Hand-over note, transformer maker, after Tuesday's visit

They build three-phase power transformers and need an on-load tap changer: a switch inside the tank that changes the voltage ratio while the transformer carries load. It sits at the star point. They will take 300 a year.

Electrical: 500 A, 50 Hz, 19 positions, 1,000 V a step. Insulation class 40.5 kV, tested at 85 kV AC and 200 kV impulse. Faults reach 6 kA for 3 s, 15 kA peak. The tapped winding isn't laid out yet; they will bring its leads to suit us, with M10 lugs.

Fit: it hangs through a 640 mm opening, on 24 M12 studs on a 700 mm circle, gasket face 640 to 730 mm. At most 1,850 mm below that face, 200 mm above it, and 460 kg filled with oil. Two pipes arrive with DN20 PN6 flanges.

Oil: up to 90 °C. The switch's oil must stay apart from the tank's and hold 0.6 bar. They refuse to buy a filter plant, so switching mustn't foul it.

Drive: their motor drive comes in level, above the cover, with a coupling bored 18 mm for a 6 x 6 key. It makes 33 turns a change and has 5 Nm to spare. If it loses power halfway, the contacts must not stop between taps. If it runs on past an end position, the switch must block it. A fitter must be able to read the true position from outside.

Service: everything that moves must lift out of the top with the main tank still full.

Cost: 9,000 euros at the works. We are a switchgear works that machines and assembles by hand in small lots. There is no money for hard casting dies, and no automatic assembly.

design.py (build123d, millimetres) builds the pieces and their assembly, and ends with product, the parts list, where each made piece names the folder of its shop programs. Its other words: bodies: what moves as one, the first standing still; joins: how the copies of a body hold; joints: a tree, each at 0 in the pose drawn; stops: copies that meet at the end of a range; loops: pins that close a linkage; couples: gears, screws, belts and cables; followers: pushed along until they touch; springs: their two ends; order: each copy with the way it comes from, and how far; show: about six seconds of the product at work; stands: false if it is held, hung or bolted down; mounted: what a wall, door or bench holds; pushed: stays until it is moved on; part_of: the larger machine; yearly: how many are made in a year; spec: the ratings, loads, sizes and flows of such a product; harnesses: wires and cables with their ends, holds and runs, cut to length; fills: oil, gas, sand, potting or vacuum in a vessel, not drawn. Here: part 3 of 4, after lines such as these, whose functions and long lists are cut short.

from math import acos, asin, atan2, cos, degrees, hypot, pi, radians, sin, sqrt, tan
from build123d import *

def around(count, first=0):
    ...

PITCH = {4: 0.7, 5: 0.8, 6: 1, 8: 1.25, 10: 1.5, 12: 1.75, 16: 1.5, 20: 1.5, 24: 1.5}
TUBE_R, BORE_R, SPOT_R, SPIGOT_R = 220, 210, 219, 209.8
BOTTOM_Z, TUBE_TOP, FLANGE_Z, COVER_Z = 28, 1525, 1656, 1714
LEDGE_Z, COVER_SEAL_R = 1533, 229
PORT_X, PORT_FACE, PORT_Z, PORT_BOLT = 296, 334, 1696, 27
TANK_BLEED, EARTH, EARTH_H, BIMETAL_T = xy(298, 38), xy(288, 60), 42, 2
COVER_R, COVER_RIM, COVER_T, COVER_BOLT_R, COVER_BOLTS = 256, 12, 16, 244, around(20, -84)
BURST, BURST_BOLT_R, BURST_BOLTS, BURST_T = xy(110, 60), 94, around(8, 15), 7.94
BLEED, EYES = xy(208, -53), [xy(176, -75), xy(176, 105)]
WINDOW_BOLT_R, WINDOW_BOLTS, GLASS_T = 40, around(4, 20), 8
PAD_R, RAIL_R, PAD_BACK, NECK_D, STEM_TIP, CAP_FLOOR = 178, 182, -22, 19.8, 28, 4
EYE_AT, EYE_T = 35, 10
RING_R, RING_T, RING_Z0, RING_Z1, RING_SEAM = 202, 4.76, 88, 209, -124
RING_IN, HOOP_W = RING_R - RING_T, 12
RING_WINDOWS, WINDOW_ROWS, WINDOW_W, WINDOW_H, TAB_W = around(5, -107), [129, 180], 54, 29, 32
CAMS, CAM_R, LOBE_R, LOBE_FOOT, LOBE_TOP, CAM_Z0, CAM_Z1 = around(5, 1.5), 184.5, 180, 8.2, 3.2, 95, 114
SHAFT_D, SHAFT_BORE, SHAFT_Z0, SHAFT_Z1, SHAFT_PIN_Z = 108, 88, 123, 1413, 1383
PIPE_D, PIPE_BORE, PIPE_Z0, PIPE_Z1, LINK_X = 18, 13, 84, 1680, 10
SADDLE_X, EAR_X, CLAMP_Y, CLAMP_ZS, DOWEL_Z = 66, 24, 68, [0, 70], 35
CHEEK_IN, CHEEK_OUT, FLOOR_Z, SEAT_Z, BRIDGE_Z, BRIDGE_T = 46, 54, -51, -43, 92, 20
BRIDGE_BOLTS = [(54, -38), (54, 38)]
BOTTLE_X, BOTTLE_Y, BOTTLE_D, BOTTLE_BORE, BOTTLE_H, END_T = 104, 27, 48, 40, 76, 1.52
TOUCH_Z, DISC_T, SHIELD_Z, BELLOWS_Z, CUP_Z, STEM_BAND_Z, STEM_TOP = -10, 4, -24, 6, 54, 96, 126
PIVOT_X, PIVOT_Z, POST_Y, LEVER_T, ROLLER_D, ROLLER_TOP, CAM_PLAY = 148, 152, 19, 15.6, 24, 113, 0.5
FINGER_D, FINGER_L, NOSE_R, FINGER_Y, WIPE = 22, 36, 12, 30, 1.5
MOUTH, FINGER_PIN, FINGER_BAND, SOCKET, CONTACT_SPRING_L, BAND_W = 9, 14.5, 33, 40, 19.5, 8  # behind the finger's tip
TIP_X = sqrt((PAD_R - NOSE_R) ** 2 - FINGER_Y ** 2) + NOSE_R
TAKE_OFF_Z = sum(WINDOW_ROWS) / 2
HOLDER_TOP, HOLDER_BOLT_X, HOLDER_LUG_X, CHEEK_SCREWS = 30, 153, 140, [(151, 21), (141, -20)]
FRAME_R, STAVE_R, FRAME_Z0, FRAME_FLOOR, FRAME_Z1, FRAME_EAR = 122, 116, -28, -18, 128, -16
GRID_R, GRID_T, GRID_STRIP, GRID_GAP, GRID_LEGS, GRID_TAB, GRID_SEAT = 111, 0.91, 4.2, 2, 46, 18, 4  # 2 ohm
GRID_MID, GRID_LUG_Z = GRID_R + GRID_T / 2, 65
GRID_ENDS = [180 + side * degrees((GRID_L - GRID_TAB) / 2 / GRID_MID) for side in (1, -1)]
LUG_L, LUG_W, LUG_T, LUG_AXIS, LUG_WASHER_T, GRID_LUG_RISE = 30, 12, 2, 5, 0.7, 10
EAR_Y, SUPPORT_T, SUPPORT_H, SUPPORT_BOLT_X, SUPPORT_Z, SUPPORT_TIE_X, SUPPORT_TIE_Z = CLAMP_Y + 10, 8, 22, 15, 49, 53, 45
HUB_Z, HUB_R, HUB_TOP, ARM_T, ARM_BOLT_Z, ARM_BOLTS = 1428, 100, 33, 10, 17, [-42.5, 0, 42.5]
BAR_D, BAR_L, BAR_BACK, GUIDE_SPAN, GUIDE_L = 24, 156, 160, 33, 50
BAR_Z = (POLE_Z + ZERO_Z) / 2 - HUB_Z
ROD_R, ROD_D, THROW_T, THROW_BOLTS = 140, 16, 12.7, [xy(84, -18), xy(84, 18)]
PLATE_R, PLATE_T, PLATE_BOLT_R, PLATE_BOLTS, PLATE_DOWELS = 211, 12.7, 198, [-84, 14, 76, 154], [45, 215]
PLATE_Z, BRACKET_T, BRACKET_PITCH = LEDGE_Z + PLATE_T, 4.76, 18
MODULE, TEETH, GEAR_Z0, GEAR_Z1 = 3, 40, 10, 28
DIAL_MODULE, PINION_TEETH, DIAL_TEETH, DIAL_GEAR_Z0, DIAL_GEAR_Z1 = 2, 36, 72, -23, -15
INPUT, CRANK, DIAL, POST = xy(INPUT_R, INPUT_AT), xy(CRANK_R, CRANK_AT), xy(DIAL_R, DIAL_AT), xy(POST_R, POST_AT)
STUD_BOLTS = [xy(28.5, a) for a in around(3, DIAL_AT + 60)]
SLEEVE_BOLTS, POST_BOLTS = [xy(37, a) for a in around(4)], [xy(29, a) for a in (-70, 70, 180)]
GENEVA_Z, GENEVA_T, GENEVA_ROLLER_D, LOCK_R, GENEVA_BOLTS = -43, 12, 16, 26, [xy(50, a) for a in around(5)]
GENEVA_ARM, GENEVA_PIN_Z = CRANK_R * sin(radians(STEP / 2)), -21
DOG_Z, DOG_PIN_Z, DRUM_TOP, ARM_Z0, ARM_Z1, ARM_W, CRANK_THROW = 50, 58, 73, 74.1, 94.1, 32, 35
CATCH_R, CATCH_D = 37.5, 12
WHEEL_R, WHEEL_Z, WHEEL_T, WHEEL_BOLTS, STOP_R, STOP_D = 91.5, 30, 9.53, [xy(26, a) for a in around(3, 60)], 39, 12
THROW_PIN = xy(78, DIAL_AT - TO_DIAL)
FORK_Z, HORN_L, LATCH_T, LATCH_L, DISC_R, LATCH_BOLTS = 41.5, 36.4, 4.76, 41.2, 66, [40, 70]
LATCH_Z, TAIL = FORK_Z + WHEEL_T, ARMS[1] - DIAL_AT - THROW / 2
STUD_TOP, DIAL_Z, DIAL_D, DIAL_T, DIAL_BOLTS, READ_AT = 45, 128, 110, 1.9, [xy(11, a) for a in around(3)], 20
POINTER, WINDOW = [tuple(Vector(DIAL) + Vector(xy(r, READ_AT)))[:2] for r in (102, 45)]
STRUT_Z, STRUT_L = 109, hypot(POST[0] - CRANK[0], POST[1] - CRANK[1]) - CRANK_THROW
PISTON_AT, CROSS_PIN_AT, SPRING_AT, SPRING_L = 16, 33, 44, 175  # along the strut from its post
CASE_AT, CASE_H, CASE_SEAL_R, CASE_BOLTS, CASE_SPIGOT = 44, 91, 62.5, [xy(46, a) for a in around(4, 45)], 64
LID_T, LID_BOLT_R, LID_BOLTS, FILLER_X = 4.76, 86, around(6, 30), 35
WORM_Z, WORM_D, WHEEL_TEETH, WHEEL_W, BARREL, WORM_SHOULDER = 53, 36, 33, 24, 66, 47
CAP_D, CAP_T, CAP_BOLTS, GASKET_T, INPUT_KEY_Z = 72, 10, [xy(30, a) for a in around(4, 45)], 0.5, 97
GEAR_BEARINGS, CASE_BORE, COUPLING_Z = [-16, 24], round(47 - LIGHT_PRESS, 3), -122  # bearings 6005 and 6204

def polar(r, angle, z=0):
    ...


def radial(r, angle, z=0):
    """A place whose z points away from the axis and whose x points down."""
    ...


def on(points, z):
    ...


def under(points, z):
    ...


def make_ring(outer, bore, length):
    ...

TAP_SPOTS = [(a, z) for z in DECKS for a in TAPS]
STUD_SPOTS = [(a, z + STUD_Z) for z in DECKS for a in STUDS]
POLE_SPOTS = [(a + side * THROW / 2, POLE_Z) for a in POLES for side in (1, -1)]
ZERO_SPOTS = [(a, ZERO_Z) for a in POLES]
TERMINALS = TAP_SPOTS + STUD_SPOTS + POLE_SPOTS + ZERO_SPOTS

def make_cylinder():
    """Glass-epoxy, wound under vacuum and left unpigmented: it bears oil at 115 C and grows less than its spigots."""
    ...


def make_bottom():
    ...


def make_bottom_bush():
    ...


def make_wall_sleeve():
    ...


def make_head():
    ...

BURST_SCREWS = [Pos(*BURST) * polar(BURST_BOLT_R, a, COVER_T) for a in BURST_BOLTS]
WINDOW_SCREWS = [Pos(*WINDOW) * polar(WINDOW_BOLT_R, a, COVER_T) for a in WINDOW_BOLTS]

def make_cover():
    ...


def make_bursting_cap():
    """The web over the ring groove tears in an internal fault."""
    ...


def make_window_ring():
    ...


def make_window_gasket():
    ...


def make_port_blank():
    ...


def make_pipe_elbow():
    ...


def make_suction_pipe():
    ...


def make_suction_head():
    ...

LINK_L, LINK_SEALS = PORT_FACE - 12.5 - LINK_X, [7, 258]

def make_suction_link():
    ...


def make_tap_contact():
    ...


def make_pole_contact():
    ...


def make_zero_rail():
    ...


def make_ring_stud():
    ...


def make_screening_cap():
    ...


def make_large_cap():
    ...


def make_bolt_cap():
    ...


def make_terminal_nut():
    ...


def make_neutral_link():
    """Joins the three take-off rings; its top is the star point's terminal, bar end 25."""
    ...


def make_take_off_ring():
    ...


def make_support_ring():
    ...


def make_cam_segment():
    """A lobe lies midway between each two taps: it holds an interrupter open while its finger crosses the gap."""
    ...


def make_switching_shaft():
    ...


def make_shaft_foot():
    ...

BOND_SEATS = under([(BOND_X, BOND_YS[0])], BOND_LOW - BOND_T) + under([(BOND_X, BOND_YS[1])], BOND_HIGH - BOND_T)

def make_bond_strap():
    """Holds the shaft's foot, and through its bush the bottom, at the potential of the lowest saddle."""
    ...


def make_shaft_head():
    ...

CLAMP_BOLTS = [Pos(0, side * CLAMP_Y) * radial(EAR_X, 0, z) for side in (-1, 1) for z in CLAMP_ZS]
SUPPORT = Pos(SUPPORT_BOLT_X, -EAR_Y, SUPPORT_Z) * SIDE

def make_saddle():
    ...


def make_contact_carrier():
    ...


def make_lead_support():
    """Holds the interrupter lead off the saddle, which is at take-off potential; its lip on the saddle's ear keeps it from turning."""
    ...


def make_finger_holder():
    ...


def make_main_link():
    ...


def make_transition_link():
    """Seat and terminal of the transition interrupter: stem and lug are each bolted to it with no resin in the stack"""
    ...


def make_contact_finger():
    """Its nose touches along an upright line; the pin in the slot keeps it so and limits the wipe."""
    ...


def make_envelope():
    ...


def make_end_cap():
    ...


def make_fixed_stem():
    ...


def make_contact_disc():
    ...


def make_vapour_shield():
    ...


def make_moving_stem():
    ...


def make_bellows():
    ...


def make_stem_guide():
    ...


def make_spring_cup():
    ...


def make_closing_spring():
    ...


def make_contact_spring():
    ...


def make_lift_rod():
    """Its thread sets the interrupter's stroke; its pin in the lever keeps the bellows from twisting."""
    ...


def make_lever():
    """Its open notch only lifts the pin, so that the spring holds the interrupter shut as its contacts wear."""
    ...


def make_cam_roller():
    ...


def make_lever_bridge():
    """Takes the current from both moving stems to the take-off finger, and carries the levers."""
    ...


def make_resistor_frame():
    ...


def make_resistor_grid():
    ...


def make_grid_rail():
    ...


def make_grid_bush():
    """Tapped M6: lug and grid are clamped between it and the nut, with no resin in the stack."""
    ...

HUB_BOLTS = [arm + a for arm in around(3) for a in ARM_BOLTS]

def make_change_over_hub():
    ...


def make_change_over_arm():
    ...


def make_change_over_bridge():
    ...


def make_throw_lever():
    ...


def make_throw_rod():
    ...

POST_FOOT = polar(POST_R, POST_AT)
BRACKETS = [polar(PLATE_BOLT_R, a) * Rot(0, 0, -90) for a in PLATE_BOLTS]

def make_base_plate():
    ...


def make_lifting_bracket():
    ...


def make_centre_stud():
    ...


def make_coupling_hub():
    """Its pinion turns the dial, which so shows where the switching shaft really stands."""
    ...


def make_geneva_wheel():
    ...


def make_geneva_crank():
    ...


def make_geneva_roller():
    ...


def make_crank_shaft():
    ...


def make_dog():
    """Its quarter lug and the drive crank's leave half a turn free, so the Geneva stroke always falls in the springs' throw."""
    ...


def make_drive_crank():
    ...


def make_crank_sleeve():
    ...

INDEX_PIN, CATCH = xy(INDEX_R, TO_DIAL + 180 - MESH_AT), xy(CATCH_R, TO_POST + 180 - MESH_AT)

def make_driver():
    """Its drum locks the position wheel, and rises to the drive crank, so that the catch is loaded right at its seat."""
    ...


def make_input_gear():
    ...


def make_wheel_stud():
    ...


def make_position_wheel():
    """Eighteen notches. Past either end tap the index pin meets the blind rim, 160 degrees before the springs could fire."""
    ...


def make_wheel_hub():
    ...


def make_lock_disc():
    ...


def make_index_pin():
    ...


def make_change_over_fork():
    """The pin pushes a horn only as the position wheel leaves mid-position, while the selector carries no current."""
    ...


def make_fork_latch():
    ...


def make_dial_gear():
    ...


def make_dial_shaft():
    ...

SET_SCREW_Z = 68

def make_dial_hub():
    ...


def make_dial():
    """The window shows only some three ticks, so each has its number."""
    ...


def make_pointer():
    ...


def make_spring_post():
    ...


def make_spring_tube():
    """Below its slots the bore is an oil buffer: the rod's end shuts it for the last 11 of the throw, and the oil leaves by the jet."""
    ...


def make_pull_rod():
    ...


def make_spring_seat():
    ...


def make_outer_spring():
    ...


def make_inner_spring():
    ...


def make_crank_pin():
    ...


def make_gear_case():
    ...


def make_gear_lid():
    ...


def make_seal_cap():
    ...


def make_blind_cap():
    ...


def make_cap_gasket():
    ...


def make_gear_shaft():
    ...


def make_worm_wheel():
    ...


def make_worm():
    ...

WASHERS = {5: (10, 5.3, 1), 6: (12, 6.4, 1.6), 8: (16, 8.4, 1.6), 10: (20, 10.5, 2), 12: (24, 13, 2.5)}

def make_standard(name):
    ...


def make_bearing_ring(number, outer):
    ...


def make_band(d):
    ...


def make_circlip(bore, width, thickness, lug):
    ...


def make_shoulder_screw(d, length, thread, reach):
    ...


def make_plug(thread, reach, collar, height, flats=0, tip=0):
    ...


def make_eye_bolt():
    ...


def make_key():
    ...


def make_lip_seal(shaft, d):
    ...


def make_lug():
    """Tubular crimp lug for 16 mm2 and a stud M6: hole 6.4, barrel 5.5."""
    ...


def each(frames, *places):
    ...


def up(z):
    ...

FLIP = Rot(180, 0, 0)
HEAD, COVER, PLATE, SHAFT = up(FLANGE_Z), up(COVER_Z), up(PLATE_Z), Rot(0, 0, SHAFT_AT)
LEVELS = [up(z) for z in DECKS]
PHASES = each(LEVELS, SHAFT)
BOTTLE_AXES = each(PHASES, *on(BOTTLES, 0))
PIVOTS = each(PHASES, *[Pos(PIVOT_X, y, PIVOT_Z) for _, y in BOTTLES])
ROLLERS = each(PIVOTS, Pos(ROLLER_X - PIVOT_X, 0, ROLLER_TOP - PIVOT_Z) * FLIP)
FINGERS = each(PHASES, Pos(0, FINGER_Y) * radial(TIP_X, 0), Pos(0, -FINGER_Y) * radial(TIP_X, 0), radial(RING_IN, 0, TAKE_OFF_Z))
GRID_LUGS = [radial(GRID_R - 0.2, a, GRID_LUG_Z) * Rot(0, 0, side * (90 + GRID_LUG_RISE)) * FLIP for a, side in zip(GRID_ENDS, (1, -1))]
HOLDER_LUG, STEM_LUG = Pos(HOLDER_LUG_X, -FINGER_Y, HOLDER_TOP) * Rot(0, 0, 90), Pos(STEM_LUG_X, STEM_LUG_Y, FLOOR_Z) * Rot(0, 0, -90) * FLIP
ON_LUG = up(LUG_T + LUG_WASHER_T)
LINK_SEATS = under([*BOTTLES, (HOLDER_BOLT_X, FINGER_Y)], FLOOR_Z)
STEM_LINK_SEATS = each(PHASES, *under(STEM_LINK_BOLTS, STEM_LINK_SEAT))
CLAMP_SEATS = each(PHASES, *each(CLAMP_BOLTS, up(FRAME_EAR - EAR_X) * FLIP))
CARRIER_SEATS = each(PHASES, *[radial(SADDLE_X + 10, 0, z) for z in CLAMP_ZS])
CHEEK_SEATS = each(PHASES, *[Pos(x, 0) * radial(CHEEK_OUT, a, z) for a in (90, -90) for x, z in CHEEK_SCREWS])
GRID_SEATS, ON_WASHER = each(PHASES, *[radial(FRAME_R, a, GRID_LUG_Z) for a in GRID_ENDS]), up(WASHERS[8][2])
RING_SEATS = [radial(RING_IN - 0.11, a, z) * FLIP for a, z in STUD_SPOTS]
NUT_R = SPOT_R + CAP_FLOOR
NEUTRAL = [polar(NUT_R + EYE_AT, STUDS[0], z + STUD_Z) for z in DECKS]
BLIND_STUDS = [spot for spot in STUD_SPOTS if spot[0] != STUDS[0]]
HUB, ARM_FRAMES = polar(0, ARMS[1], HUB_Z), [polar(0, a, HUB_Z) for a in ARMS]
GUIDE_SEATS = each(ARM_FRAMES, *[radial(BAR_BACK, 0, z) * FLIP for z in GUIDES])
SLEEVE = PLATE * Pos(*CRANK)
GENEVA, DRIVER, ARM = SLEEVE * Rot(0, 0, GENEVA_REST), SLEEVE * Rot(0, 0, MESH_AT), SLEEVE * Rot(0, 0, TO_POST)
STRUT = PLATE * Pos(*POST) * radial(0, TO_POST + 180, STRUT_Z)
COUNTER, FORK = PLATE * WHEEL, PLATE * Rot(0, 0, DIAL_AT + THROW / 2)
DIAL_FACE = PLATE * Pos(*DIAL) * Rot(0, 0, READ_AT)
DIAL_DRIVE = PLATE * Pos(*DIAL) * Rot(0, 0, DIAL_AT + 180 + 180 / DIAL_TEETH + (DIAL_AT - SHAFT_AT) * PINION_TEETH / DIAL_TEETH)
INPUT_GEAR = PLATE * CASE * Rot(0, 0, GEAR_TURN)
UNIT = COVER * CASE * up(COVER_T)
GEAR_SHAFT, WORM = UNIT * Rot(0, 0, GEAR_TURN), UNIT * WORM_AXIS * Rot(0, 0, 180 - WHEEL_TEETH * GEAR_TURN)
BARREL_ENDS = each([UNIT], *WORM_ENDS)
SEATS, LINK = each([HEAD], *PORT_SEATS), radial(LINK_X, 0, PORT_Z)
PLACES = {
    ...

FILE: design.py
    "Bursting cap screw": each([COVER * up(BURST_T)], *BURST_SCREWS),
    "Sight glass": [COVER * Pos(*WINDOW, COVER_T - GLASS_T)],
    "Window O-ring": [COVER * Pos(*WINDOW, COVER_T - GLASS_T - 1.2)],
    "Window gasket": [COVER * Pos(*WINDOW, COVER_T)],
    "Window ring": [COVER * Pos(*WINDOW, COVER_T + GASKET_T)],
    "Window screw": each([COVER * up(GASKET_T + 6.35)], *WINDOW_SCREWS),
    "Bleed valve": [COVER * Pos(*BLEED, COVER_T)],
    "Eye bolt": each([COVER], *on(EYES, COVER_T)),
    "Suction pipe": [up(PIPE_Z0)],
    "Suction head": [up(PORT_Z)],
    "Suction link": [LINK],
    "Suction O-ring": [LINK * up(z) for z in LINK_SEALS],
    # Fixed contacts
    "Tap contact": [radial(BORE_R, a, z) for a, z in TAP_SPOTS],
    "Ring stud": [radial(BORE_R, a, z) for a, z in STUD_SPOTS],
    "Pole contact": [radial(BORE_R, a, z) for a, z in POLE_SPOTS],
    "Zero rail": [radial(BORE_R, a, z) for a, z in ZERO_SPOTS],
    "Terminal seal": [radial(SPOT_R - 2, a, z) for a, z in TERMINALS],
    "Screening cap": [radial(SPOT_R, a, z) for a, z in TAP_SPOTS + STUD_SPOTS],
    "Large cap": [radial(SPOT_R, a, z) for a, z in POLE_SPOTS + ZERO_SPOTS],
    "Terminal nut": [radial(NUT_R, a, z) for a, z in TERMINALS if (a, z) not in BLIND_STUDS],
    "Stud nut": [radial(NUT_R, a, z) for a, z in BLIND_STUDS],
    "Neutral link": [NEUTRAL[0] * Pos(0, EYE_T)],
    "Neutral bolt": each(NEUTRAL, radial(EYE_T / 2 + 11, 90)),
    "Neutral nut": each(NEUTRAL, radial(EYE_T / 2, -90)),
    "Take-off ring": LEVELS,
    "Support ring": each(LEVELS, up(RING_Z1 - 10)),
    "Ring screw": each(RING_SEATS, up(0.8)),
    "Cam segment": each(LEVELS, *[Rot(0, 0, a) for a in CAMS]),
    "Cam screw": each(LEVELS, *[radial(RING_IN - 7.08, a, WINDOW_ROWS[0]) * FLIP for a in CAMS]),
    # Insert
    "Switching shaft": [SHAFT * up(SHAFT_Z0)],
    "Shaft foot": [SHAFT * up(SHAFT_Z0)],
    "Shaft head": [SHAFT * up(SHAFT_Z1)],
    "Shaft pin": [SHAFT * radial(SHAFT_D / 2 - 24.5, a, SHAFT_PIN_Z) for a in around(3, 60)],
    "Bond strap": [SHAFT * up(SHAFT_Z0)],
    "Bond screw": each([SHAFT * up(SHAFT_Z0)], *BOND_SEATS),
    "Saddle": PHASES,
    "Saddle dowel": each(PHASES, radial(SADDLE_X - 21, 0, DOWEL_Z)),
    "Clamp screw": each(PHASES, *CLAMP_BOLTS),
    "Clamp washer": CLAMP_SEATS,
    "Clamp nut": each(CLAMP_SEATS, ON_WASHER),
    "Contact carrier": PHASES,
    "Carrier washer": CARRIER_SEATS,
    "Carrier screw": each(CARRIER_SEATS, ON_WASHER),
    "Finger holder": each(PHASES, Pos(0, FINGER_Y), Pos(0, -FINGER_Y)),
    "Cheek washer": CHEEK_SEATS,
    "Cheek screw": each(CHEEK_SEATS, ON_WASHER),
    "Main link": PHASES,
    "Transition link": PHASES,
    "Link washer": STEM_LINK_SEATS,
    "Link screw": each(STEM_LINK_SEATS, up(WASHERS[5][2])),
    "Large conical washer": each(PHASES, *LINK_SEATS[:2]) + each(NEUTRAL, radial(EYE_T / 2 + 10, 90)),
    "Conical washer": each(PHASES, LINK_SEATS[2]) + RING_SEATS,
    "Main stem screw": each(PHASES, LINK_SEATS[0] * up(1)),
    "Transition stem screw": each(PHASES, LINK_SEATS[1] * up(1)),
    "Holder screw": each(PHASES, LINK_SEATS[2] * up(0.8)),
    "Contact finger": FINGERS,
    "Finger band": each(FINGERS, up(-FINGER_BAND)),
    "Contact spring": each(FINGERS, up(-SOCKET)) + GUIDE_SEATS,
    "Finger pin": each(PHASES, *[Pos(TIP_X - FINGER_PIN, y, HOLDER_TOP - 45) for y in (FINGER_Y, -FINGER_Y)]),
    "Take-off pin": each(PHASES, Pos(RING_IN - FINGER_PIN, 0, TAKE_OFF_Z - 15)),
    "Envelope": each(BOTTLE_AXES, up(-BOTTLE_H / 2)),
    "End cap": each(BOTTLE_AXES, up(-BOTTLE_H / 2 - END_T), up(BOTTLE_H / 2)),
    "Fixed stem": BOTTLE_AXES,
    "Contact disc": each(BOTTLE_AXES, up(TOUCH_Z - DISC_T), up(TOUCH_Z)),
    "Vapour shield": each(BOTTLE_AXES, up(SHIELD_Z)),
    "Moving stem": BOTTLE_AXES,
    "Bellows": each(BOTTLE_AXES, up(BELLOWS_Z)),
    "Stem guide": each(BOTTLE_AXES, up(BOTTLE_H / 2 + END_T)),
    "Stem band": each(BOTTLE_AXES, up(STEM_BAND_Z)),
    "Spring cup": each(BOTTLE_AXES, up(CUP_Z)),
    "Closing spring": each(BOTTLE_AXES, up(CUP_Z + 3)),
    "Lift rod": each(BOTTLE_AXES, up(STEM_TOP)),
    "Lift nut": each(BOTTLE_AXES, up(STEM_TOP)),
    "Lift pin": each(BOTTLE_AXES, radial(-8, 90, PIVOT_Z)),
    "Lever bridge": PHASES,
    "Bridge screw": each(PHASES, *on(BRIDGE_BOLTS, BRIDGE_Z + BRIDGE_T)),
    "Lever": PIVOTS,
    "Pivot screw": each(PHASES, *[Pos(PIVOT_X, 0) * radial(POST_Y, a, PIVOT_Z) for a in (90, -90)]),
    "Cam roller": each(ROLLERS, up(0.1)),
    "Roller screw": ROLLERS,
    "Resistor frame": PHASES,
    "Resistor grid": PHASES,
    "Grid rail": each(PHASES, up(FRAME_Z1)),
    "Grid bush": each(PHASES, *[radial(GRID_R + GRID_T, a, GRID_LUG_Z) for a in GRID_ENDS]),
    "Grid washer": GRID_SEATS,
    "Grid screw": each(GRID_SEATS, ON_WASHER),
    "Grid nut": each(PHASES, *each(GRID_LUGS, ON_LUG)),
    "Lead lug": each(PHASES, *GRID_LUGS, HOLDER_LUG),
    "Lug screw": each(PHASES, HOLDER_LUG * ON_LUG, STEM_LUG * ON_LUG),
    "Stem lug": each(PHASES, STEM_LUG),
    "Lug washer": each(each(PHASES, *GRID_LUGS, HOLDER_LUG, STEM_LUG), up(LUG_T)),
    "Lead support": each(PHASES, SUPPORT),
    "Support washer": each(PHASES, SUPPORT * up(SUPPORT_T)),
    "Support screw": each(PHASES, SUPPORT * up(SUPPORT_T) * ON_WASHER),
    # Change-over selector
    "Change-over hub": [HUB],
    "Hub bearing inner": [HUB],
    "Hub bearing outer": [HUB],
    "Hub circlip": [HUB * up(22)],
    "Change-over arm": ARM_FRAMES,
    "Bolt cap": [HUB * radial(HUB_R + ARM_T, a, ARM_BOLT_Z) for a in HUB_BOLTS],
    "Arm screw": [HUB * radial(HUB_R + ARM_T + 3, a, ARM_BOLT_Z) for a in HUB_BOLTS],
    "Change-over bridge": each(ARM_FRAMES, Pos(RAIL_R - BAR_D / 2, 0, BAR_Z)),
    "Guide screw": GUIDE_SEATS,
    "Throw lever": [HUB * up(HUB_TOP)],
    "Throw lever screw": each([HUB], *on(THROW_BOLTS, HUB_TOP + THROW_T)),
    "Throw rod": [HUB * Pos(ROD_R, 0, HUB_TOP + THROW_T)],
    "Throw nut": [HUB * Pos(ROD_R, 0, HUB_TOP) * FLIP],
    # Spring drive
    "Base plate": [PLATE],
    "Plate dowel": [polar(PLATE_BOLT_R, a, LEDGE_Z - 13) for a in PLATE_DOWELS],
    "Lifting bracket": each([PLATE], *BRACKETS),
    "Plate screw": each([PLATE * up(BRACKET_T)], *BRACKETS),
    "Bracket screw": each([PLATE], *each(BRACKETS, Pos(BRACKET_PITCH, 0, BRACKET_T))),
    "Centre stud": [PLATE],
    "Stud bolt": each([PLATE], *on(STUD_BOLTS, 8)),
    "Stud circlip": [PLATE * up(-46.5)],
    "Geneva bearing inner": [PLATE * up(-45), PLATE * up(-32)],
    "Geneva bearing outer": [PLATE * up(-45), PLATE * up(-32)],
    "Coupling hub": [PLATE * SHAFT],
    "Geneva wheel": [PLATE * SHAFT * up(GENEVA_Z)],
    "Geneva bolt": each([PLATE * SHAFT], *on(GENEVA_BOLTS, GENEVA_Z + GENEVA_T)),
    "Crank sleeve": [SLEEVE],
    "Sleeve screw": each([SLEEVE], *on(SLEEVE_BOLTS, 8)),
    "Crank bearing inner": [SLEEVE * up(-PLATE_T), SLEEVE * up(DOG_Z - 12)],
    "Crank bearing outer": [SLEEVE * up(-PLATE_T), SLEEVE * up(DOG_Z - 12)],
    "Crank shaft": [GENEVA],
    "Geneva crank": [GENEVA],
    "Geneva roller": [GENEVA * Pos(GENEVA_ARM, 0, GENEVA_Z + 0.1)],
    "Geneva roller screw": [GENEVA * Pos(GENEVA_ARM, 0, GENEVA_Z + 14) * FLIP],
    "Crank shim": [SLEEVE * up(-PLATE_T - 1), SLEEVE * up(DRUM_TOP)],
    "Dog": [GENEVA],
    "Dog pin": [GENEVA * radial(-22.5, 90, z) for z in (DOG_PIN_Z, GENEVA_PIN_Z)],
    "Driver": [DRIVER],
    "Driver bush": [DRIVER * up(GEAR_Z0)],
    "Catch": [DRIVER * Pos(*CATCH, DRUM_TOP - 26)],
    "Index pin": [DRIVER * Pos(*INDEX_PIN, GEAR_Z1), COUNTER * Pos(*THROW_PIN, WHEEL_Z + WHEEL_T)],
    "Drive crank": [ARM],
    "Crank bush": [ARM * up(ARM_Z0)],
    "Crank pin bush": [ARM * Pos(CRANK_THROW, 0, ARM_Z0)],
    "Crank circlip": [ARM * up(ARM_Z1 + 0.25), *each([PLATE], *on([INPUT, DIAL], 40.25))],
    "Crank pin": [ARM * Pos(CRANK_THROW, 0) * Rot(0, 0, 180)],
    "Spring tube": [STRUT],
    "Pull rod": [STRUT],
    "Rod nut": [STRUT * up(STRUT_L + 10)],
    "Spring seat": [STRUT],
    "Cross pin": [STRUT * radial(-25, 0, CROSS_PIN_AT)],
    "Outer spring": [STRUT * up(SPRING_AT)],
    "Inner spring": [STRUT * up(SPRING_AT)],
    "Spring post": [PLATE * POST_FOOT],
    "Post screw": each([PLATE * POST_FOOT], *on(POST_BOLTS, 12)),
    "Post circlip": [PLATE * POST_FOOT * up(STRUT_Z + 11.25)],
    "Wheel stud": each([PLATE], *on([INPUT, DIAL], 0)),
    "Wheel bush": each([PLATE], *on([INPUT, DIAL], GEAR_Z0)),
    "Input gear": [INPUT_GEAR],
    "Wheel hub": [COUNTER],
    "Position wheel": [COUNTER * up(WHEEL_Z)],
    "Lock disc": [COUNTER * up(LATCH_Z)],
    "Wheel screw": each([COUNTER], *on(WHEEL_BOLTS, LATCH_Z + LATCH_T)),
    "Stop pin": [COUNTER * Pos(-STOP_R, 0, -12), COUNTER * Pos(STOP_R, 0, WHEEL_Z + WHEEL_T - 32)],
    "Change-over fork": [FORK * up(FORK_Z)],
    "Fork latch": [FORK * up(LATCH_Z)],
    "Latch screw": [FORK * polar(r, TAIL, LATCH_Z + LATCH_T) for r in LATCH_BOLTS],
    "Dial gear": [DIAL_DRIVE],
    "Dial shaft": [DIAL_DRIVE],
    "Dial hub": [DIAL_FACE],
    "Dial set screw": [DIAL_FACE * radial(11.97, 0, SET_SCREW_Z)],
    "Dial": [DIAL_FACE * up(DIAL_Z)],
    "Dial screw": each([DIAL_FACE], *on(DIAL_BOLTS, DIAL_Z + DIAL_T)) + each([DIAL_DRIVE], *under(DIAL_BOLTS, DIAL_GEAR_Z0 - 2.5)),
    "Pointer": [PLATE * Pos(*POINTER) * Rot(0, 0, READ_AT + 180)],
    "Pointer nut": [PLATE * Pos(*POINTER)],
    # Gear unit
    "Gear case": [UNIT],
    "Case O-ring": [UNIT * up(-1.2)],
    "Case bolt": each([UNIT], *under(CASE_BOLTS, -COVER_T - 1)),
    "Gear lid": [UNIT * up(CASE_H)],
    "Lid O-ring": [UNIT * up(CASE_H - 1.2)],
    "Lid bolt": [UNIT * polar(LID_BOLT_R, a, CASE_H + LID_T) for a in LID_BOLTS],
    "Filler plug": [UNIT * Pos(FILLER_X, 0, CASE_H + LID_T)],
    "Gear shaft": [GEAR_SHAFT],
    "Gear bearing inner": [UNIT * up(z) for z in GEAR_BEARINGS],
    "Gear bearing outer": [UNIT * up(z) for z in GEAR_BEARINGS],
    "Gear circlip": [UNIT * up(GEAR_BEARINGS[0] - 1.2), PLATE * up(LATCH_Z + LATCH_T + 0.25)],
    "Gear shaft seal": [UNIT * up(-26)],
    "Coupling pin": [GEAR_SHAFT * radial(-22.5, 0, COUPLING_Z)],
    "Key": [GEAR_SHAFT * Pos(6.5, 0, WORM_Z)],
    "Worm wheel": [GEAR_SHAFT * up(WORM_Z)],
    "End washer": [GEAR_SHAFT * up(WORM_Z + WHEEL_W / 2)],
    "End screw": [GEAR_SHAFT * up(WORM_Z + WHEEL_W / 2 + 2)],
    "Worm": [WORM],
    "Input key": [WORM * Pos(5.5, 0, INPUT_KEY_Z)],
    "Worm bearing inner": each(BARREL_ENDS, up(WORM_SHOULDER)),
    "Worm bearing outer": each(BARREL_ENDS, up(WORM_SHOULDER)),
    "Cap gasket": each(BARREL_ENDS, up(BARREL)),
    "Seal cap": [BARREL_ENDS[0] * up(BARREL + GASKET_T)],
    "Blind cap": [BARREL_ENDS[1] * up(BARREL + GASKET_T)],
    "Worm seal": [BARREL_ENDS[0] * up(BARREL + GASKET_T + CAP_T - 7)],
    "Cap screw": each(BARREL_ENDS, *on(CAP_BOLTS, BARREL + GASKET_T + CAP_T)),
}

PAINT, SILVER = "#b9b5a5 paint", "silver"
MADE = [
    ("filament-wound GRP", "clear", ["Cylinder"]),
    ("filament-wound GRP", "#756a48 plastic", ["Switching shaft", "Suction pipe"]),
    ("aluminium A356", PAINT, ["Head", "Cover", "Gear case", "Pipe elbow"]),
    ("aluminium A356", "aluminium", ["Bottom", "Change-over hub"]),
    ("aluminium 6061-T6", PAINT, ["Bursting cap", "Window ring", "Port blank", "Seal cap", "Blind cap"]),
    ("aluminium 6061-T6", "aluminium", ["Suction head", "Dial hub", "Dial gear", "Wheel hub", "Screening cap", "Large cap", "Bolt cap", "Spring cup"]),
    ("aluminium 6061-T6", "black anodised aluminium", ["Saddle"]),
    ("aluminium 6101-T6", SILVER, ["Lever bridge"]),
    ("aluminium 5052-H32", PAINT, ["Gear lid"]),
    ("aluminium 5052-H32", "aluminium", ["Dial"]),
    ("bronze CuSn12", "bronze", ["Bottom bush", "Worm wheel"]),
    ("brass C360", "brass", ["Dial shaft", "Grid bush"]),
    ("copper ETP", SILVER, ["Tap contact", "Pole contact", "Zero rail", "Ring stud", "Terminal nut", "Neutral link", "Take-off ring", "Finger holder", "Main link", "Contact finger"]),
    ("copper ETP", "copper", ["Support ring", "Bond strap"]),
    ("copper OFHC", "copper", ["Fixed stem", "Moving stem"]),
    ("copper-chromium contact", "copper", ["Contact disc"]),
    ("ceramic Al2O3", "#f1eee8 plastic", ["Envelope"]),
    ("nickel alloy Kovar", "nickel", ["End cap"]),
    ("nichrome", "stainless steel", ["Resistor grid"]),
    ("stainless steel 304", "stainless steel", ["Vapour shield", "Bellows", "Pointer", "Suction link"]),
    ("PEEK", "#c9b99a plastic", ["Stem guide", "Cam roller"]),
    ("cast epoxy", "#e0982c plastic", ["Contact carrier", "Cam segment"]),
    ("cast epoxy", "#4c6248 plastic", ["Resistor frame", "Grid rail"]),
    ("cast epoxy", "#ece4da plastic", ["Change-over arm"]),
    ("copper ETP", SILVER, ["Change-over bridge"]),
    ("vulcanised fibre", "#7a3b2e plastic", ["Cap gasket", "Window gasket"]),
    ("cold-heading steel C10C", "zinc steel", ["Wall sleeve"]),
    ("spring steel", "blackened steel", ["Outer spring", "Inner spring", "Closing spring", "Contact spring"]),
    ("mild steel S235", "steel", ["Base plate", "Lifting bracket", "Throw lever", "Fork latch"]),
    ("steel C45", "steel", ["Shaft foot", "Shaft head", "Centre stud", "Coupling hub", "Crank sleeve", "Spring tube", "Spring seat", "Spring post", "Input gear", "Driver",
                            "Position wheel", "Lock disc", "Change-over fork", "Gear shaft", "Wheel stud", "Throw rod", "Lever", "Lift rod"]),
    ("alloy steel 42CrMo4", "steel", ["Geneva wheel", "Geneva crank", "Crank shaft", "Dog", "Drive crank", "Worm", "Pull rod", "Crank pin"]),
    ("case-hardening steel 16MnCr5", "steel", ["Geneva roller", "Index pin"]),
    ("copper ETP", SILVER, ["Transition link"]),
    ("cast epoxy", "#e0982c plastic", ["Lead support"]),
]
STANDARD = {
    "Bottom screw": "ISO7380 M8x25", "Head screw": "ISO7380 M8x25", "Arm screw": "ISO7380 M8x25", "Cam screw": "ISO7380 M6x12",
    "Cheek screw": "ISO7380 M6x20", "Grid screw": "ISO7380 M6x25", "Dial screw": "ISO4762 M4x10", "Cap screw": "ISO4762 M5x20",
    "Window screw": "ISO4762 M6x16", "Bursting cap screw": "ISO4762 M6x16", "Wheel screw": "ISO4762 M6x25", "Lug screw": "ISO4762 M6x12",
    "Bracket screw": "ISO4762 M8x16", "End screw": "ISO4762 M8x16", "Latch screw": "ISO4762 M8x14", "Ring screw": "ISO4762 M8x16",
    "Post screw": "ISO4762 M8x22", "Elbow screw": "ISO4762 M8x25", "Throw lever screw": "ISO4762 M8x25", "Plate screw": "ISO4762 M8x35",
    "Carrier screw": "ISO7380 M8x22", "Holder screw": "ISO4762 M8x20", "Bridge screw": "ISO4762 M8x35", "Clamp screw": "ISO4762 M8x50",
    "Main stem screw": "ISO4762 M10x25", "Transition stem screw": "ISO4762 M10x25", "Sleeve screw": "ISO10642 M6x20", "Dial set screw": "ISO4026 M5x8",
    "Lid bolt": "ISO4017 M6x16", "Stud bolt": "ISO4017 M8x20", "Geneva bolt": "ISO4017 M8x20", "Case bolt": "ISO4017 M8x30",
    "Cover bolt": "ISO4017 M10x35", "Neutral bolt": "ISO4017 M10x35", "Earth bolt": "ISO4017 M12x20",
    "Pointer nut": "ISO4032 M5", "Lift nut": "ISO4032 M6", "Grid nut": "ISO4032 M6", "Clamp nut": "ISO4032 M8", "Neutral nut": "ISO4032 M10",
    "Throw nut": "ISO4032 M12", "Rod nut": "ISO4035 M12x1", "Stud nut": "ISO4035 M16x1.5", "Cover washer": "ISO7089 M10", "Earth washer": "ISO7089 M12",
    "Clamp washer": "ISO7089 M8", "Carrier washer": "ISO7089 M8", "Cheek washer": "ISO7089 M6", "Grid washer": "ISO7089 M6",
    "Link screw": "ISO4762 M5x20", "Link washer": "ISO7089 M5", "Support screw": "ISO7380 M6x20", "Support washer": "ISO7089 M6",
    "Bond screw": "ISO4762 M6x12",
    "Dog pin": "ISO2338 6x45", "Coupling pin": "ISO2338 8x45", "Cross pin": "ISO2338 8x50", "Shaft pin": "ISO2338 10x24", "Plate dowel": "ISO2338 10x24",
    "Saddle dowel": "ISO2338 10x20", "Finger pin": "ISO2338 4x45", "Take-off pin": "ISO2338 4x30", "Lift pin": "ISO2338 4x16", "Stop pin": "ISO2338 12x32",
    "Bottom O-ring": "ORING 405x8", "Head O-ring": "ORING 411x5", "Cover O-ring": "ORING 453x5", "Bursting cap O-ring": "ORING 165x3",
    "Lid O-ring": "ORING 122x3", "Case O-ring": "ORING 122x3", "Window O-ring": "ORING 53x3", "Port O-ring": "ORING 30x3",
    "Suction O-ring": "ORING 17x2", "Terminal seal": "ORING 19.5x3",
}
BALL_BEARINGS = {"Hub bearing": 6016, "Geneva bearing": 6006, "Crank bearing": 6004, "Gear bearing": 6005, "Worm bearing": 6204}


def copies(name, piece=None):
    piece = piece or make_standard(STANDARD[name])
    return [place * piece for place in PLACES[name]]


if __name__ == "__main__":
    assembly = Compound(children=[
        *copies("Cylinder", make_cylinder()),  # Cylinder
        *copies("Bottom", make_bottom()),  # Bottom
        *copies("Bottom O-ring"),  # Bottom O-ring
        *copies("Bottom bush", make_bottom_bush()),  # Bottom bush
        *copies("Drain plug", make_plug(20, 14, 44, 10, 30)),  # Drain plug
        *copies("Wall sleeve", make_wall_sleeve()),  # Wall sleeve
        *copies("Bottom screw"),  # Bottom screw
        *copies("Head screw"),  # Head screw
        *copies("Head", make_head()),  # Head
        *copies("Head O-ring"),  # Head O-ring
        *copies("Port O-ring"),  # Port O-ring
        *copies("Port blank", make_port_blank()),  # Port blank
        *copies("Pipe elbow", make_pipe_elbow()),  # Pipe elbow
        *copies("Elbow screw"),  # Elbow screw
        *copies("Port plug", make_plug(24, 12, 29, 4)),  # Port plug
        *copies("Tank bleed screw", make_plug(12, 12, 20, 9, 17)),  # Tank bleed screw
        *copies("Bimetal washer", make_ring(28, 13, BIMETAL_T)),  # Bimetal washer
        *copies("Earth washer"),  # Earth washer
        *copies("Earth bolt"),  # Earth bolt
        *copies("Cover", make_cover()),  # Cover
        *copies("Cover O-ring"),  # Cover O-ring
        *copies("Cover washer"),  # Cover washer
        *copies("Cover bolt"),  # Cover bolt
        *copies("Bursting cap", make_bursting_cap()),  # Bursting cap
        *copies("Bursting cap O-ring"),  # Bursting cap O-ring
        *copies("Bursting cap screw"),  # Bursting cap screw
        *copies("Sight glass", make_ring(64, 0, GLASS_T)),  # Sight glass
        *copies("Window O-ring"),  # Window O-ring
        *copies("Window gasket", make_window_gasket()),  # Window gasket
        *copies("Window ring", make_window_ring()),  # Window ring
        *copies("Window screw"),  # Window screw
        *copies("Bleed valve", make_plug(12, 12, 24, 14, 19, 66)),  # Bleed valve
        *copies("Eye bolt", make_eye_bolt()),  # Eye bolt
        *copies("Suction pipe", make_suction_pipe()),  # Suction pipe
        *copies("Suction head", make_suction_head()),  # Suction head
        *copies("Suction link", make_suction_link()),  # Suction link
        *copies("Suction O-ring"),  # Suction O-ring
        *copies("Tap contact", make_tap_contact()),  # Tap contact
        *copies("Ring stud", make_ring_stud()),  # Ring stud
        *copies("Pole contact", make_pole_contact()),  # Pole contact
        *copies("Zero rail", make_zero_rail()),  # Zero rail
        *copies("Terminal seal"),  # Terminal seal
        *copies("Screening cap", make_screening_cap()),  # Screening cap
        *copies("Large cap", make_large_cap()),  # Large cap
        *copies("Terminal nut", make_terminal_nut()),  # Terminal nut
        *copies("Stud nut"),  # Stud nut
        *copies("Neutral link", make_neutral_link()),  # Neutral link
        *copies("Neutral bolt"),  # Neutral bolt
        *copies("Neutral nut"),  # Neutral nut
        *copies("Take-off ring", make_take_off_ring()),  # Take-off ring
        *copies("Support ring", make_support_ring()),  # Support ring
        *copies("Ring screw"),  # Ring screw
        *copies("Cam segment", make_cam_segment()),  # Cam segment
        *copies("Cam screw"),  # Cam screw
        *copies("Switching shaft", make_switching_shaft()),  # Switching shaft
        *copies("Shaft foot", make_shaft_foot()),  # Shaft foot
        *copies("Shaft head", make_shaft_head()),  # Shaft head
        *copies("Shaft pin"),  # Shaft pin
        *copies("Bond strap", make_bond_strap()),  # Bond strap
        *copies("Bond screw"),  # Bond screw
        *copies("Saddle", make_saddle()),  # Saddle
        *copies("Saddle dowel"),  # Saddle dowel
        *copies("Clamp screw"),  # Clamp screw
        *copies("Clamp washer"),  # Clamp washer
        *copies("Clamp nut"),  # Clamp nut
        *copies("Contact carrier", make_contact_carrier()),  # Contact carrier
        *copies("Carrier washer"),  # Carrier washer
        *copies("Carrier screw"),  # Carrier screw
        *copies("Finger holder", make_finger_holder()),  # Finger holder
        *copies("Cheek washer"),  # Cheek washer
        *copies("Cheek screw"),  # Cheek screw
        *copies("Main link", make_main_link()),  # Main link
        *copies("Transition link", make_transition_link()),  # Transition link
        *copies("Link washer"),  # Link washer
        *copies("Link screw"),  # Link screw
        *copies("Large conical washer", make_ring(16, 10.5, 1)),  # Large conical washer
        *copies("Conical washer", make_ring(13, 8.4, 0.8)),  # Conical washer
        *copies("Main stem screw"),  # Main stem screw
        *copies("Transition stem screw"),  # Transition stem screw

        *copies("Holder screw"),  # Holder screw
        *copies("Contact finger", make_contact_finger()),  # Contact finger
        *copies("Finger band", make_band(FINGER_D)),  # Finger band
        *copies("Contact spring", make_contact_spring()),  # Contact spring
        *copies("Finger pin"),  # Finger pin
        *copies("Take-off pin"),  # Take-off pin
        *copies("Envelope", make_envelope()),  # Envelope
        *copies("End cap", make_end_cap()),  # End cap
        *copies("Fixed stem", make_fixed_stem()),  # Fixed stem
        *copies("Contact disc", make_contact_disc()),  # Contact disc
        *copies("Vapour shield", make_vapour_shield()),  # Vapour shield
        *copies("Moving stem", make_moving_stem()),  # Moving stem
        *copies("Bellows", make_bellows()),  # Bellows
        *copies("Stem guide", make_stem_guide()),  # Stem guide
        *copies("Stem band", make_band(16)),  # Stem band
        *copies("Spring cup", make_spring_cup()),  # Spring cup
        *copies("Closing spring", make_closing_spring()),  # Closing spring
        *copies("Lift rod", make_lift_rod()),  # Lift rod
        *copies("Lift nut"),  # Lift nut
        *copies("Lift pin"),  # Lift pin
        *copies("Lever bridge", make_lever_bridge()),  # Lever bridge
        *copies("Bridge screw"),  # Bridge screw
        *copies("Lever", make_lever()),  # Lever
        *copies("Pivot screw", make_shoulder_screw(10, 16, 8, 11)),  # Pivot screw
        *copies("Cam roller", make_cam_roller()),  # Cam roller
        *copies("Roller screw", make_shoulder_screw(6, 10, 5, 8.5)),  # Roller screw
        *copies("Resistor frame", make_resistor_frame()),  # Resistor frame
        *copies("Resistor grid", make_resistor_grid()),  # Resistor grid
        *copies("Grid rail", make_grid_rail()),  # Grid rail
        *copies("Grid bush", make_grid_bush()),  # Grid bush
        *copies("Grid washer"),  # Grid washer
        *copies("Grid screw"),  # Grid screw
        *copies("Grid nut"),  # Grid nut
        *copies("Lead lug", make_lug()),  # Lead lug
        *copies("Lug screw"),  # Lug screw
        *copies("Stem lug", make_lug()),  # Stem lug
        *copies("Lug washer", make_ring(10, 6.4, LUG_WASHER_T)),  # Lug washer
        *copies("Lead support", make_lead_support()),  # Lead support
        *copies("Support washer"),  # Support washer
        *copies("Support screw"),  # Support screw
        *copies("Change-over hub", make_change_over_hub()),  # Change-over hub
        *copies("Hub bearing inner", make_bearing_ring(BALL_BEARINGS["Hub bearing"], False)),  # Hub bearing inner
        *copies("Hub bearing outer", make_bearing_ring(BALL_BEARINGS["Hub bearing"], True)),  # Hub bearing outer
        *copies("Hub circlip", make_circlip(76.5, 7.4, 2.5, 8.6)),  # Hub circlip
        *copies("Change-over arm", make_change_over_arm()),  # Change-over arm
        *copies("Bolt cap", make_bolt_cap()),  # Bolt cap
        *copies("Arm screw"),  # Arm screw
        *copies("Change-over bridge", make_change_over_bridge()),  # Change-over bridge
        *copies("Guide screw", make_shoulder_screw(8, GUIDE_L, 6, 10)),  # Guide screw
        *copies("Throw lever", make_throw_lever()),  # Throw lever
        *copies("Throw lever screw"),  # Throw lever screw
        *copies("Throw rod", make_throw_rod()),  # Throw rod
        *copies("Throw nut"),  # Throw nut
        *copies("Base plate", make_base_plate()),  # Base plate
        *copies("Plate dowel"),  # Plate dowel
        *copies("Lifting bracket", make_lifting_bracket()),  # Lifting bracket
        *copies("Plate screw"),  # Plate screw
        *copies("Bracket screw"),  # Bracket screw
        *copies("Centre stud", make_centre_stud()),  # Centre stud
        *copies("Stud bolt"),  # Stud bolt
        *copies("Stud circlip", make_circlip(28.6, 3.5, 1.5, 5)),  # Stud circlip
        *copies("Geneva bearing inner", make_bearing_ring(BALL_BEARINGS["Geneva bearing"], False)),  # Geneva bearing inner
        *copies("Geneva bearing outer", make_bearing_ring(BALL_BEARINGS["Geneva bearing"], True)),  # Geneva bearing outer
        *copies("Coupling hub", make_coupling_hub()),  # Coupling hub
        *copies("Geneva wheel", make_geneva_wheel()),  # Geneva wheel
        *copies("Geneva bolt"),  # Geneva bolt
        *copies("Crank sleeve", make_crank_sleeve()),  # Crank sleeve
        *copies("Sleeve screw"),  # Sleeve screw
        *copies("Crank bearing inner", make_bearing_ring(BALL_BEARINGS["Crank bearing"], False)),  # Crank bearing inner
        *copies("Crank bearing outer", make_bearing_ring(BALL_BEARINGS["Crank bearing"], True)),  # Crank bearing outer
        *copies("Crank shaft", make_crank_shaft()),  # Crank shaft
        *copies("Geneva crank", make_geneva_crank()),  # Geneva crank
        *copies("Geneva roller", make_geneva_roller()),  # Geneva roller
        *copies("Geneva roller screw", make_shoulder_screw(10, 14, 8, 11)),  # Geneva roller screw
        *copies("Crank shim", make_ring(26, 20.1, 1)),  # Crank shim
        *copies("Dog", make_dog()),  # Dog
        *copies("Dog pin"),  # Dog pin
        *copies("Driver", make_driver()),  # Driver
        *copies("Driver bush", make_ring(55.06, 50, 40)),  # Driver bush
        *copies("Catch", make_ring(CATCH_D, 0, 40)),  # Catch
        *copies("Index pin", make_index_pin()),  # Index pin
        *copies("Drive crank", make_drive_crank()),  # Drive crank
        *copies("Crank bush", make_ring(23.05, 20, 20)),  # Crank bush
        *copies("Crank pin bush", make_ring(18.05, 16, 20)),  # Crank pin bush
        *copies("Crank circlip", make_circlip(19, 2.6, 1.2, 4)),  # Crank circlip
        *copies("Crank pin", make_crank_pin()),  # Crank pin
        *copies("Spring tube", make_spring_tube()),  # Spring tube
        *copies("Pull rod", make_pull_rod()),  # Pull rod
        *copies("Rod nut"),  # Rod nut
        *copies("Spring seat", make_spring_seat()),  # Spring seat
        *copies("Cross pin"),  # Cross pin
        *copies("Outer spring", make_outer_spring()),  # Outer spring
        *copies("Inner spring", make_inner_spring()),  # Inner spring
        *copies("Spring post", make_spring_post()),  # Spring post
        *copies("Post screw"),  # Post screw
        *copies("Post circlip", make_circlip(15.2, 2.2, 1, 3.7)),  # Post circlip
        *copies("Wheel stud", make_wheel_stud()),  # Wheel stud
        *copies("Wheel bush", make_ring(23.05, 20, 30)),  # Wheel bush
        *copies("Input gear", make_input_gear()),  # Input gear
        *copies("Wheel hub", make_wheel_hub()),  # Wheel hub
        *copies("Position wheel", make_position_wheel()),  # Position wheel
        *copies("Lock disc", make_lock_disc()),  # Lock disc
        *copies("Wheel screw"),  # Wheel screw
        *copies("Stop pin"),  # Stop pin
        *copies("Change-over fork", make_change_over_fork()),  # Change-over fork
        *copies("Fork latch", make_fork_latch()),  # Fork latch
        *copies("Latch screw"),  # Latch screw
        *copies("Dial gear", make_dial_gear()),  # Dial gear
        *copies("Dial shaft", make_dial_shaft()),  # Dial shaft
        *copies("Dial hub", make_dial_hub()),  # Dial hub
        *copies("Dial set screw"),  # Dial set screw
        *copies("Dial", make_dial()),  # Dial
        *copies("Dial screw"),  # Dial screw
        *copies("Pointer", make_pointer()),  # Pointer
        *copies("Pointer nut"),  # Pointer nut
        *copies("Gear case", make_gear_case()),  # Gear case
        *copies("Case O-ring"),  # Case O-ring
        *copies("Case bolt"),  # Case bolt
        *copies("Gear lid", make_gear_lid()),  # Gear lid
        *copies("Lid O-ring"),  # Lid O-ring
        *copies("Lid bolt"),  # Lid bolt
        *copies("Filler plug", make_plug(10, 8, 14, 3)),  # Filler plug
        *copies("Gear shaft", make_gear_shaft()),  # Gear shaft
        *copies("Gear bearing inner", make_bearing_ring(BALL_BEARINGS["Gear bearing"], False)),  # Gear bearing inner
        *copies("Gear bearing outer", make_bearing_ring(BALL_BEARINGS["Gear bearing"], True)),  # Gear bearing outer
        *copies("Gear circlip", make_circlip(23.9, 3, 1.2, 4.4)),  # Gear circlip
        *copies("Gear shaft seal", make_lip_seal(25, 47)),  # Gear shaft seal
        *copies("Coupling pin"),  # Coupling pin
        *copies("Key", make_key()),  # Key
        *copies("Worm wheel", make_worm_wheel()),  # Worm wheel
        *copies("End washer", make_ring(24, 8.4, 2)),  # End washer
        *copies("End screw"),  # End screw
        *copies("Worm", make_worm()),  # Worm
        *copies("Input key", make_key()),  # Input key
        *copies("Worm bearing inner", make_bearing_ring(BALL_BEARINGS["Worm bearing"], False)),  # Worm bearing inner
        *copies("Worm bearing outer", make_bearing_ring(BALL_BEARINGS["Worm bearing"], True)),  # Worm bearing outer
        *copies("Cap gasket", make_cap_gasket()),  # Cap gasket
        *copies("Seal cap", make_seal_cap()),  # Seal cap
        *copies("Blind cap", make_blind_cap()),  # Blind cap
        *copies("Worm seal", make_lip_seal(20, 35)),  # Worm seal
        *copies("Cap screw"),  # Cap screw
    ])


# ---------------------------------------------------------------- product
def named(piece, *numbers):
    return [f"{piece}-{n}" for n in numbers or range(1, len(PLACES[piece]) + 1)]


def first(*pieces):
    return [f"{piece}-1" for piece in pieces]


def share(k, count):
    """The numbers of the k-th lot of copies."""
    return range((k - 1) * count + 1, k * count + 1)


def spot(place, z=0):
    return [round(c, 4) for c in (place * up(z)).position]


def way(place, local=(0, 0, 1)):
    return [round(c, 6) for c in (place * Pos(*local)).position - place.position]


def put(piece, *numbers, side=1, travel=60, along=None):
    """Steps that bring copies in along their own axes; those that come the same way go in together."""
    steps = {}
    for n in numbers or range(1, len(PLACES[piece]) + 1):
        steps.setdefault(tuple(way(PLACES[piece][n - 1], along or (0, 0, side))), []).append(f"{piece}-{n}")
    return [{"put": names, "from": list(start), "travel": travel} for start, names in steps.items()]


def put_bearing(bearing, n, side, travel=80):
    return [{"put": [f"{bearing} inner-{n}", f"{bearing} outer-{n}"], "from": way(PLACES[f"{bearing} inner"][n - 1], (0, 0, side)), "travel": travel}]


def put_inside(piece, *numbers, side=-1):
    """Through the open cylinder, then outward to the wall."""
    return [{"put": [f"{piece}-{n}"], "path": [way(PLACES[piece][n - 1], (0, 0, 70 * side)), [0, 0, TUBE_TOP]]} for n in numbers or range(1, len(PLACES[piece]) + 1)]


def group(name, base, steps, start=(0, 0, 1), travel=120, path=None):
    arrive = {"path": path} if path else {"from": list(start), "travel": travel}
    return [{"group": name, "steps": [{"put": [base]}, *steps]}, {"put": [f"@{name}"], **arrive}]


def thread(male, d, pitch, start, end):
    return {"male": male, "d": d, "pitch": pitch, "from": list(start), "to": list(end)}


def unit(name, grams, material="steel", finish="zinc steel", screws=None, **more):
    threads = {"threads": [thread(True, screws[0], screws[1], (0, 0, 0), (0, 0, -screws[2]))]} if screws else {}
    return {"bought": name, "grams": grams, "material": material, "finish": finish, **threads, **more}


pieces = {name: {"folder": name.lower().replace(" ", "_").replace("-", "_"), "material": material, "finish": finish} for material, finish, names in MADE for name in names}
pieces |= {name: {"bought": size} for name, size in STANDARD.items()}
pieces |= {f"{name} {ring}": {"bought": f"BEARING {number}"} for name, number in BALL_BEARINGS.items() for ring in ("inner", "outer")}
pieces |= {f"{name} circlip": unit(f"circlip DIN 471 {d}", grams, "spring steel", "blackened steel", flexible=True)
           for name, d, grams in (("Post", 16, 1), ("Crank", 20, 1.3), ("Gear", 25, 2), ("Stud", 30, 3.3), ("Hub", 80, 27))}
pieces |= {f"{name} bush": unit(f"wrapped plain bush {size}", grams, "bronze", "bronze")
           for name, size, grams in (("Driver", "50x55x40", 125), ("Wheel", "20x23x30", 23), ("Crank", "20x23x20", 16), ("Crank pin", "16x18x20", 9))}
pieces |= {
    "Gear shaft seal": unit("lip seal DIN 3760 25x47x7", 14, "rubber NBR", "black rubber"),
    "Worm seal": unit("lip seal DIN 3760 20x35x7", 8, "rubber NBR", "black rubber"),
    "Key": unit("parallel key DIN 6885 A 6x6x18", 5),
    "Input key": unit("parallel key DIN 6885 A 6x6x18", 5),
    "Catch": unit("hardened dowel pin ISO 8734 12x40", 35, finish="steel"),
    "Crank shim": unit("shim ring DIN 988 20x26x1", 2),
    "End washer": unit("large washer ISO 7093 M8", 6),
    "Conical washer": unit("conical safety washer 8.4x13x0.8", 0.5),
    "Large conical washer": unit("conical safety washer 10.5x16x1", 0.9),
    "Geneva roller screw": unit("shoulder screw ISO 7379 10x14 M8", 22, screws=(8, 1.25, 11)),
    "Pivot screw": unit("shoulder screw ISO 7379 10x16 M8", 23, screws=(8, 1.25, 11)),
    "Roller screw": unit("shoulder screw ISO 7379 6x10 M5", 6, screws=(5, 0.8, 8.5)),
    "Guide screw": unit("shoulder screw ISO 7379 8x50 M6", 27, screws=(6, 1, 10)),
    "Drain plug": unit("drain plug M20x1.5 with seal", 120, screws=(20, 1.5, 14)),
    "Port plug": unit("screw plug DIN 908 M24x1.5 with seal", 60, screws=(24, 1.5, 12)),
    "Filler plug": unit("screw plug DIN 908 M10x1 with seal", 7, screws=(10, 1, 8)),
    "Tank bleed screw": unit("bleed screw M12 with seal", 16, screws=(12, 1.75, 12)),
    "Bleed valve": unit("bleed valve M12 with cap", 90, "brass", "nickel", screws=(12, 1.75, 12)),
    "Eye bolt": unit("eye bolt DIN 580 M12", 170, screws=(12, 1.75, 20.5)),
    "Sight glass": unit("sight glass DIN 8902 64x8", 64, "glass", "clear"),
    "Finger band": unit("louvre contact band 22x8, silvered, 700 A", 1.5, "beryllium copper", SILVER, flexible=True),
    "Stem band": unit("louvre contact band 16x8, silvered, 550 A", 1.1, "beryllium copper", SILVER, flexible=True),
    "Lead lug": unit("crimp cable lug 16 mm2 M6", 8, "copper", "tin"),
    "Stem lug": unit("crimp cable lug 16 mm2 M6", 8, "copper", "tin"),
    "Lug washer": unit("conical safety washer 6.4x10x0.7 A2", 0.3, "stainless steel", "stainless steel"),
    "Bimetal washer": unit("copper-clad aluminium washer 13x28x2", 4, "aluminium", "copper"),
}
for name in ("Bottom O-ring", "Head O-ring"):
    pieces[name]["finish"] = "#6b3a30 rubber"
for name in ("Bottom screw", "Head screw", "Arm screw", "Cheek screw", "Cap screw", "Window screw", "Bursting cap screw", "Elbow screw"):
    pieces[name]["finish"] = "zinc steel"
for name in ("Tap contact", "Pole contact", "Zero rail", "Ring stud"):
    pieces[name]["threads"] = [thread(True, 16, 1.5, (0, 0, 14.5), (0, 0, STEM_TIP))]
for name, threads in {
    "Terminal nut": [thread(False, 16, 1.5, (0, 0, 0), (0, 0, 17.5))],
    "Wheel stud": [thread(True, 16, 1.5, (0, 0, -2.5), (0, 0, -12.5))],
    "Base plate": [thread(False, d, PITCH[d], (*at, 0), (*at, -PLATE_T)) for d, at in ((16, INPUT), (16, DIAL), (5, POINTER))],
    "Pointer": [thread(True, 5, 0.8, (0, 0, -10), (0, 0, 10))],
    "Throw rod": [thread(True, 12, 1.75, (0, 0, -4), (0, 0, -27))],
    "Lift rod": [thread(True, 6, 1, (0, 0, -10), (0, 0, 8))],
    "Moving stem": [thread(False, 6, 1, (0, 0, STEM_TOP), (0, 0, STEM_TOP - 12))],
    "Pull rod": [thread(True, 12, 1, (0, 0, STRUT_L - 16), (0, 0, STRUT_L + 20))],
    "Crank pin": [thread(False, 12, 1, (-13, 0, STRUT_Z), (10, 0, STRUT_Z))],
}.items():
    pieces[name]["threads"] = threads

SIX, NINE, THREE = range(1, 7), range(1, 10), range(1, 4)
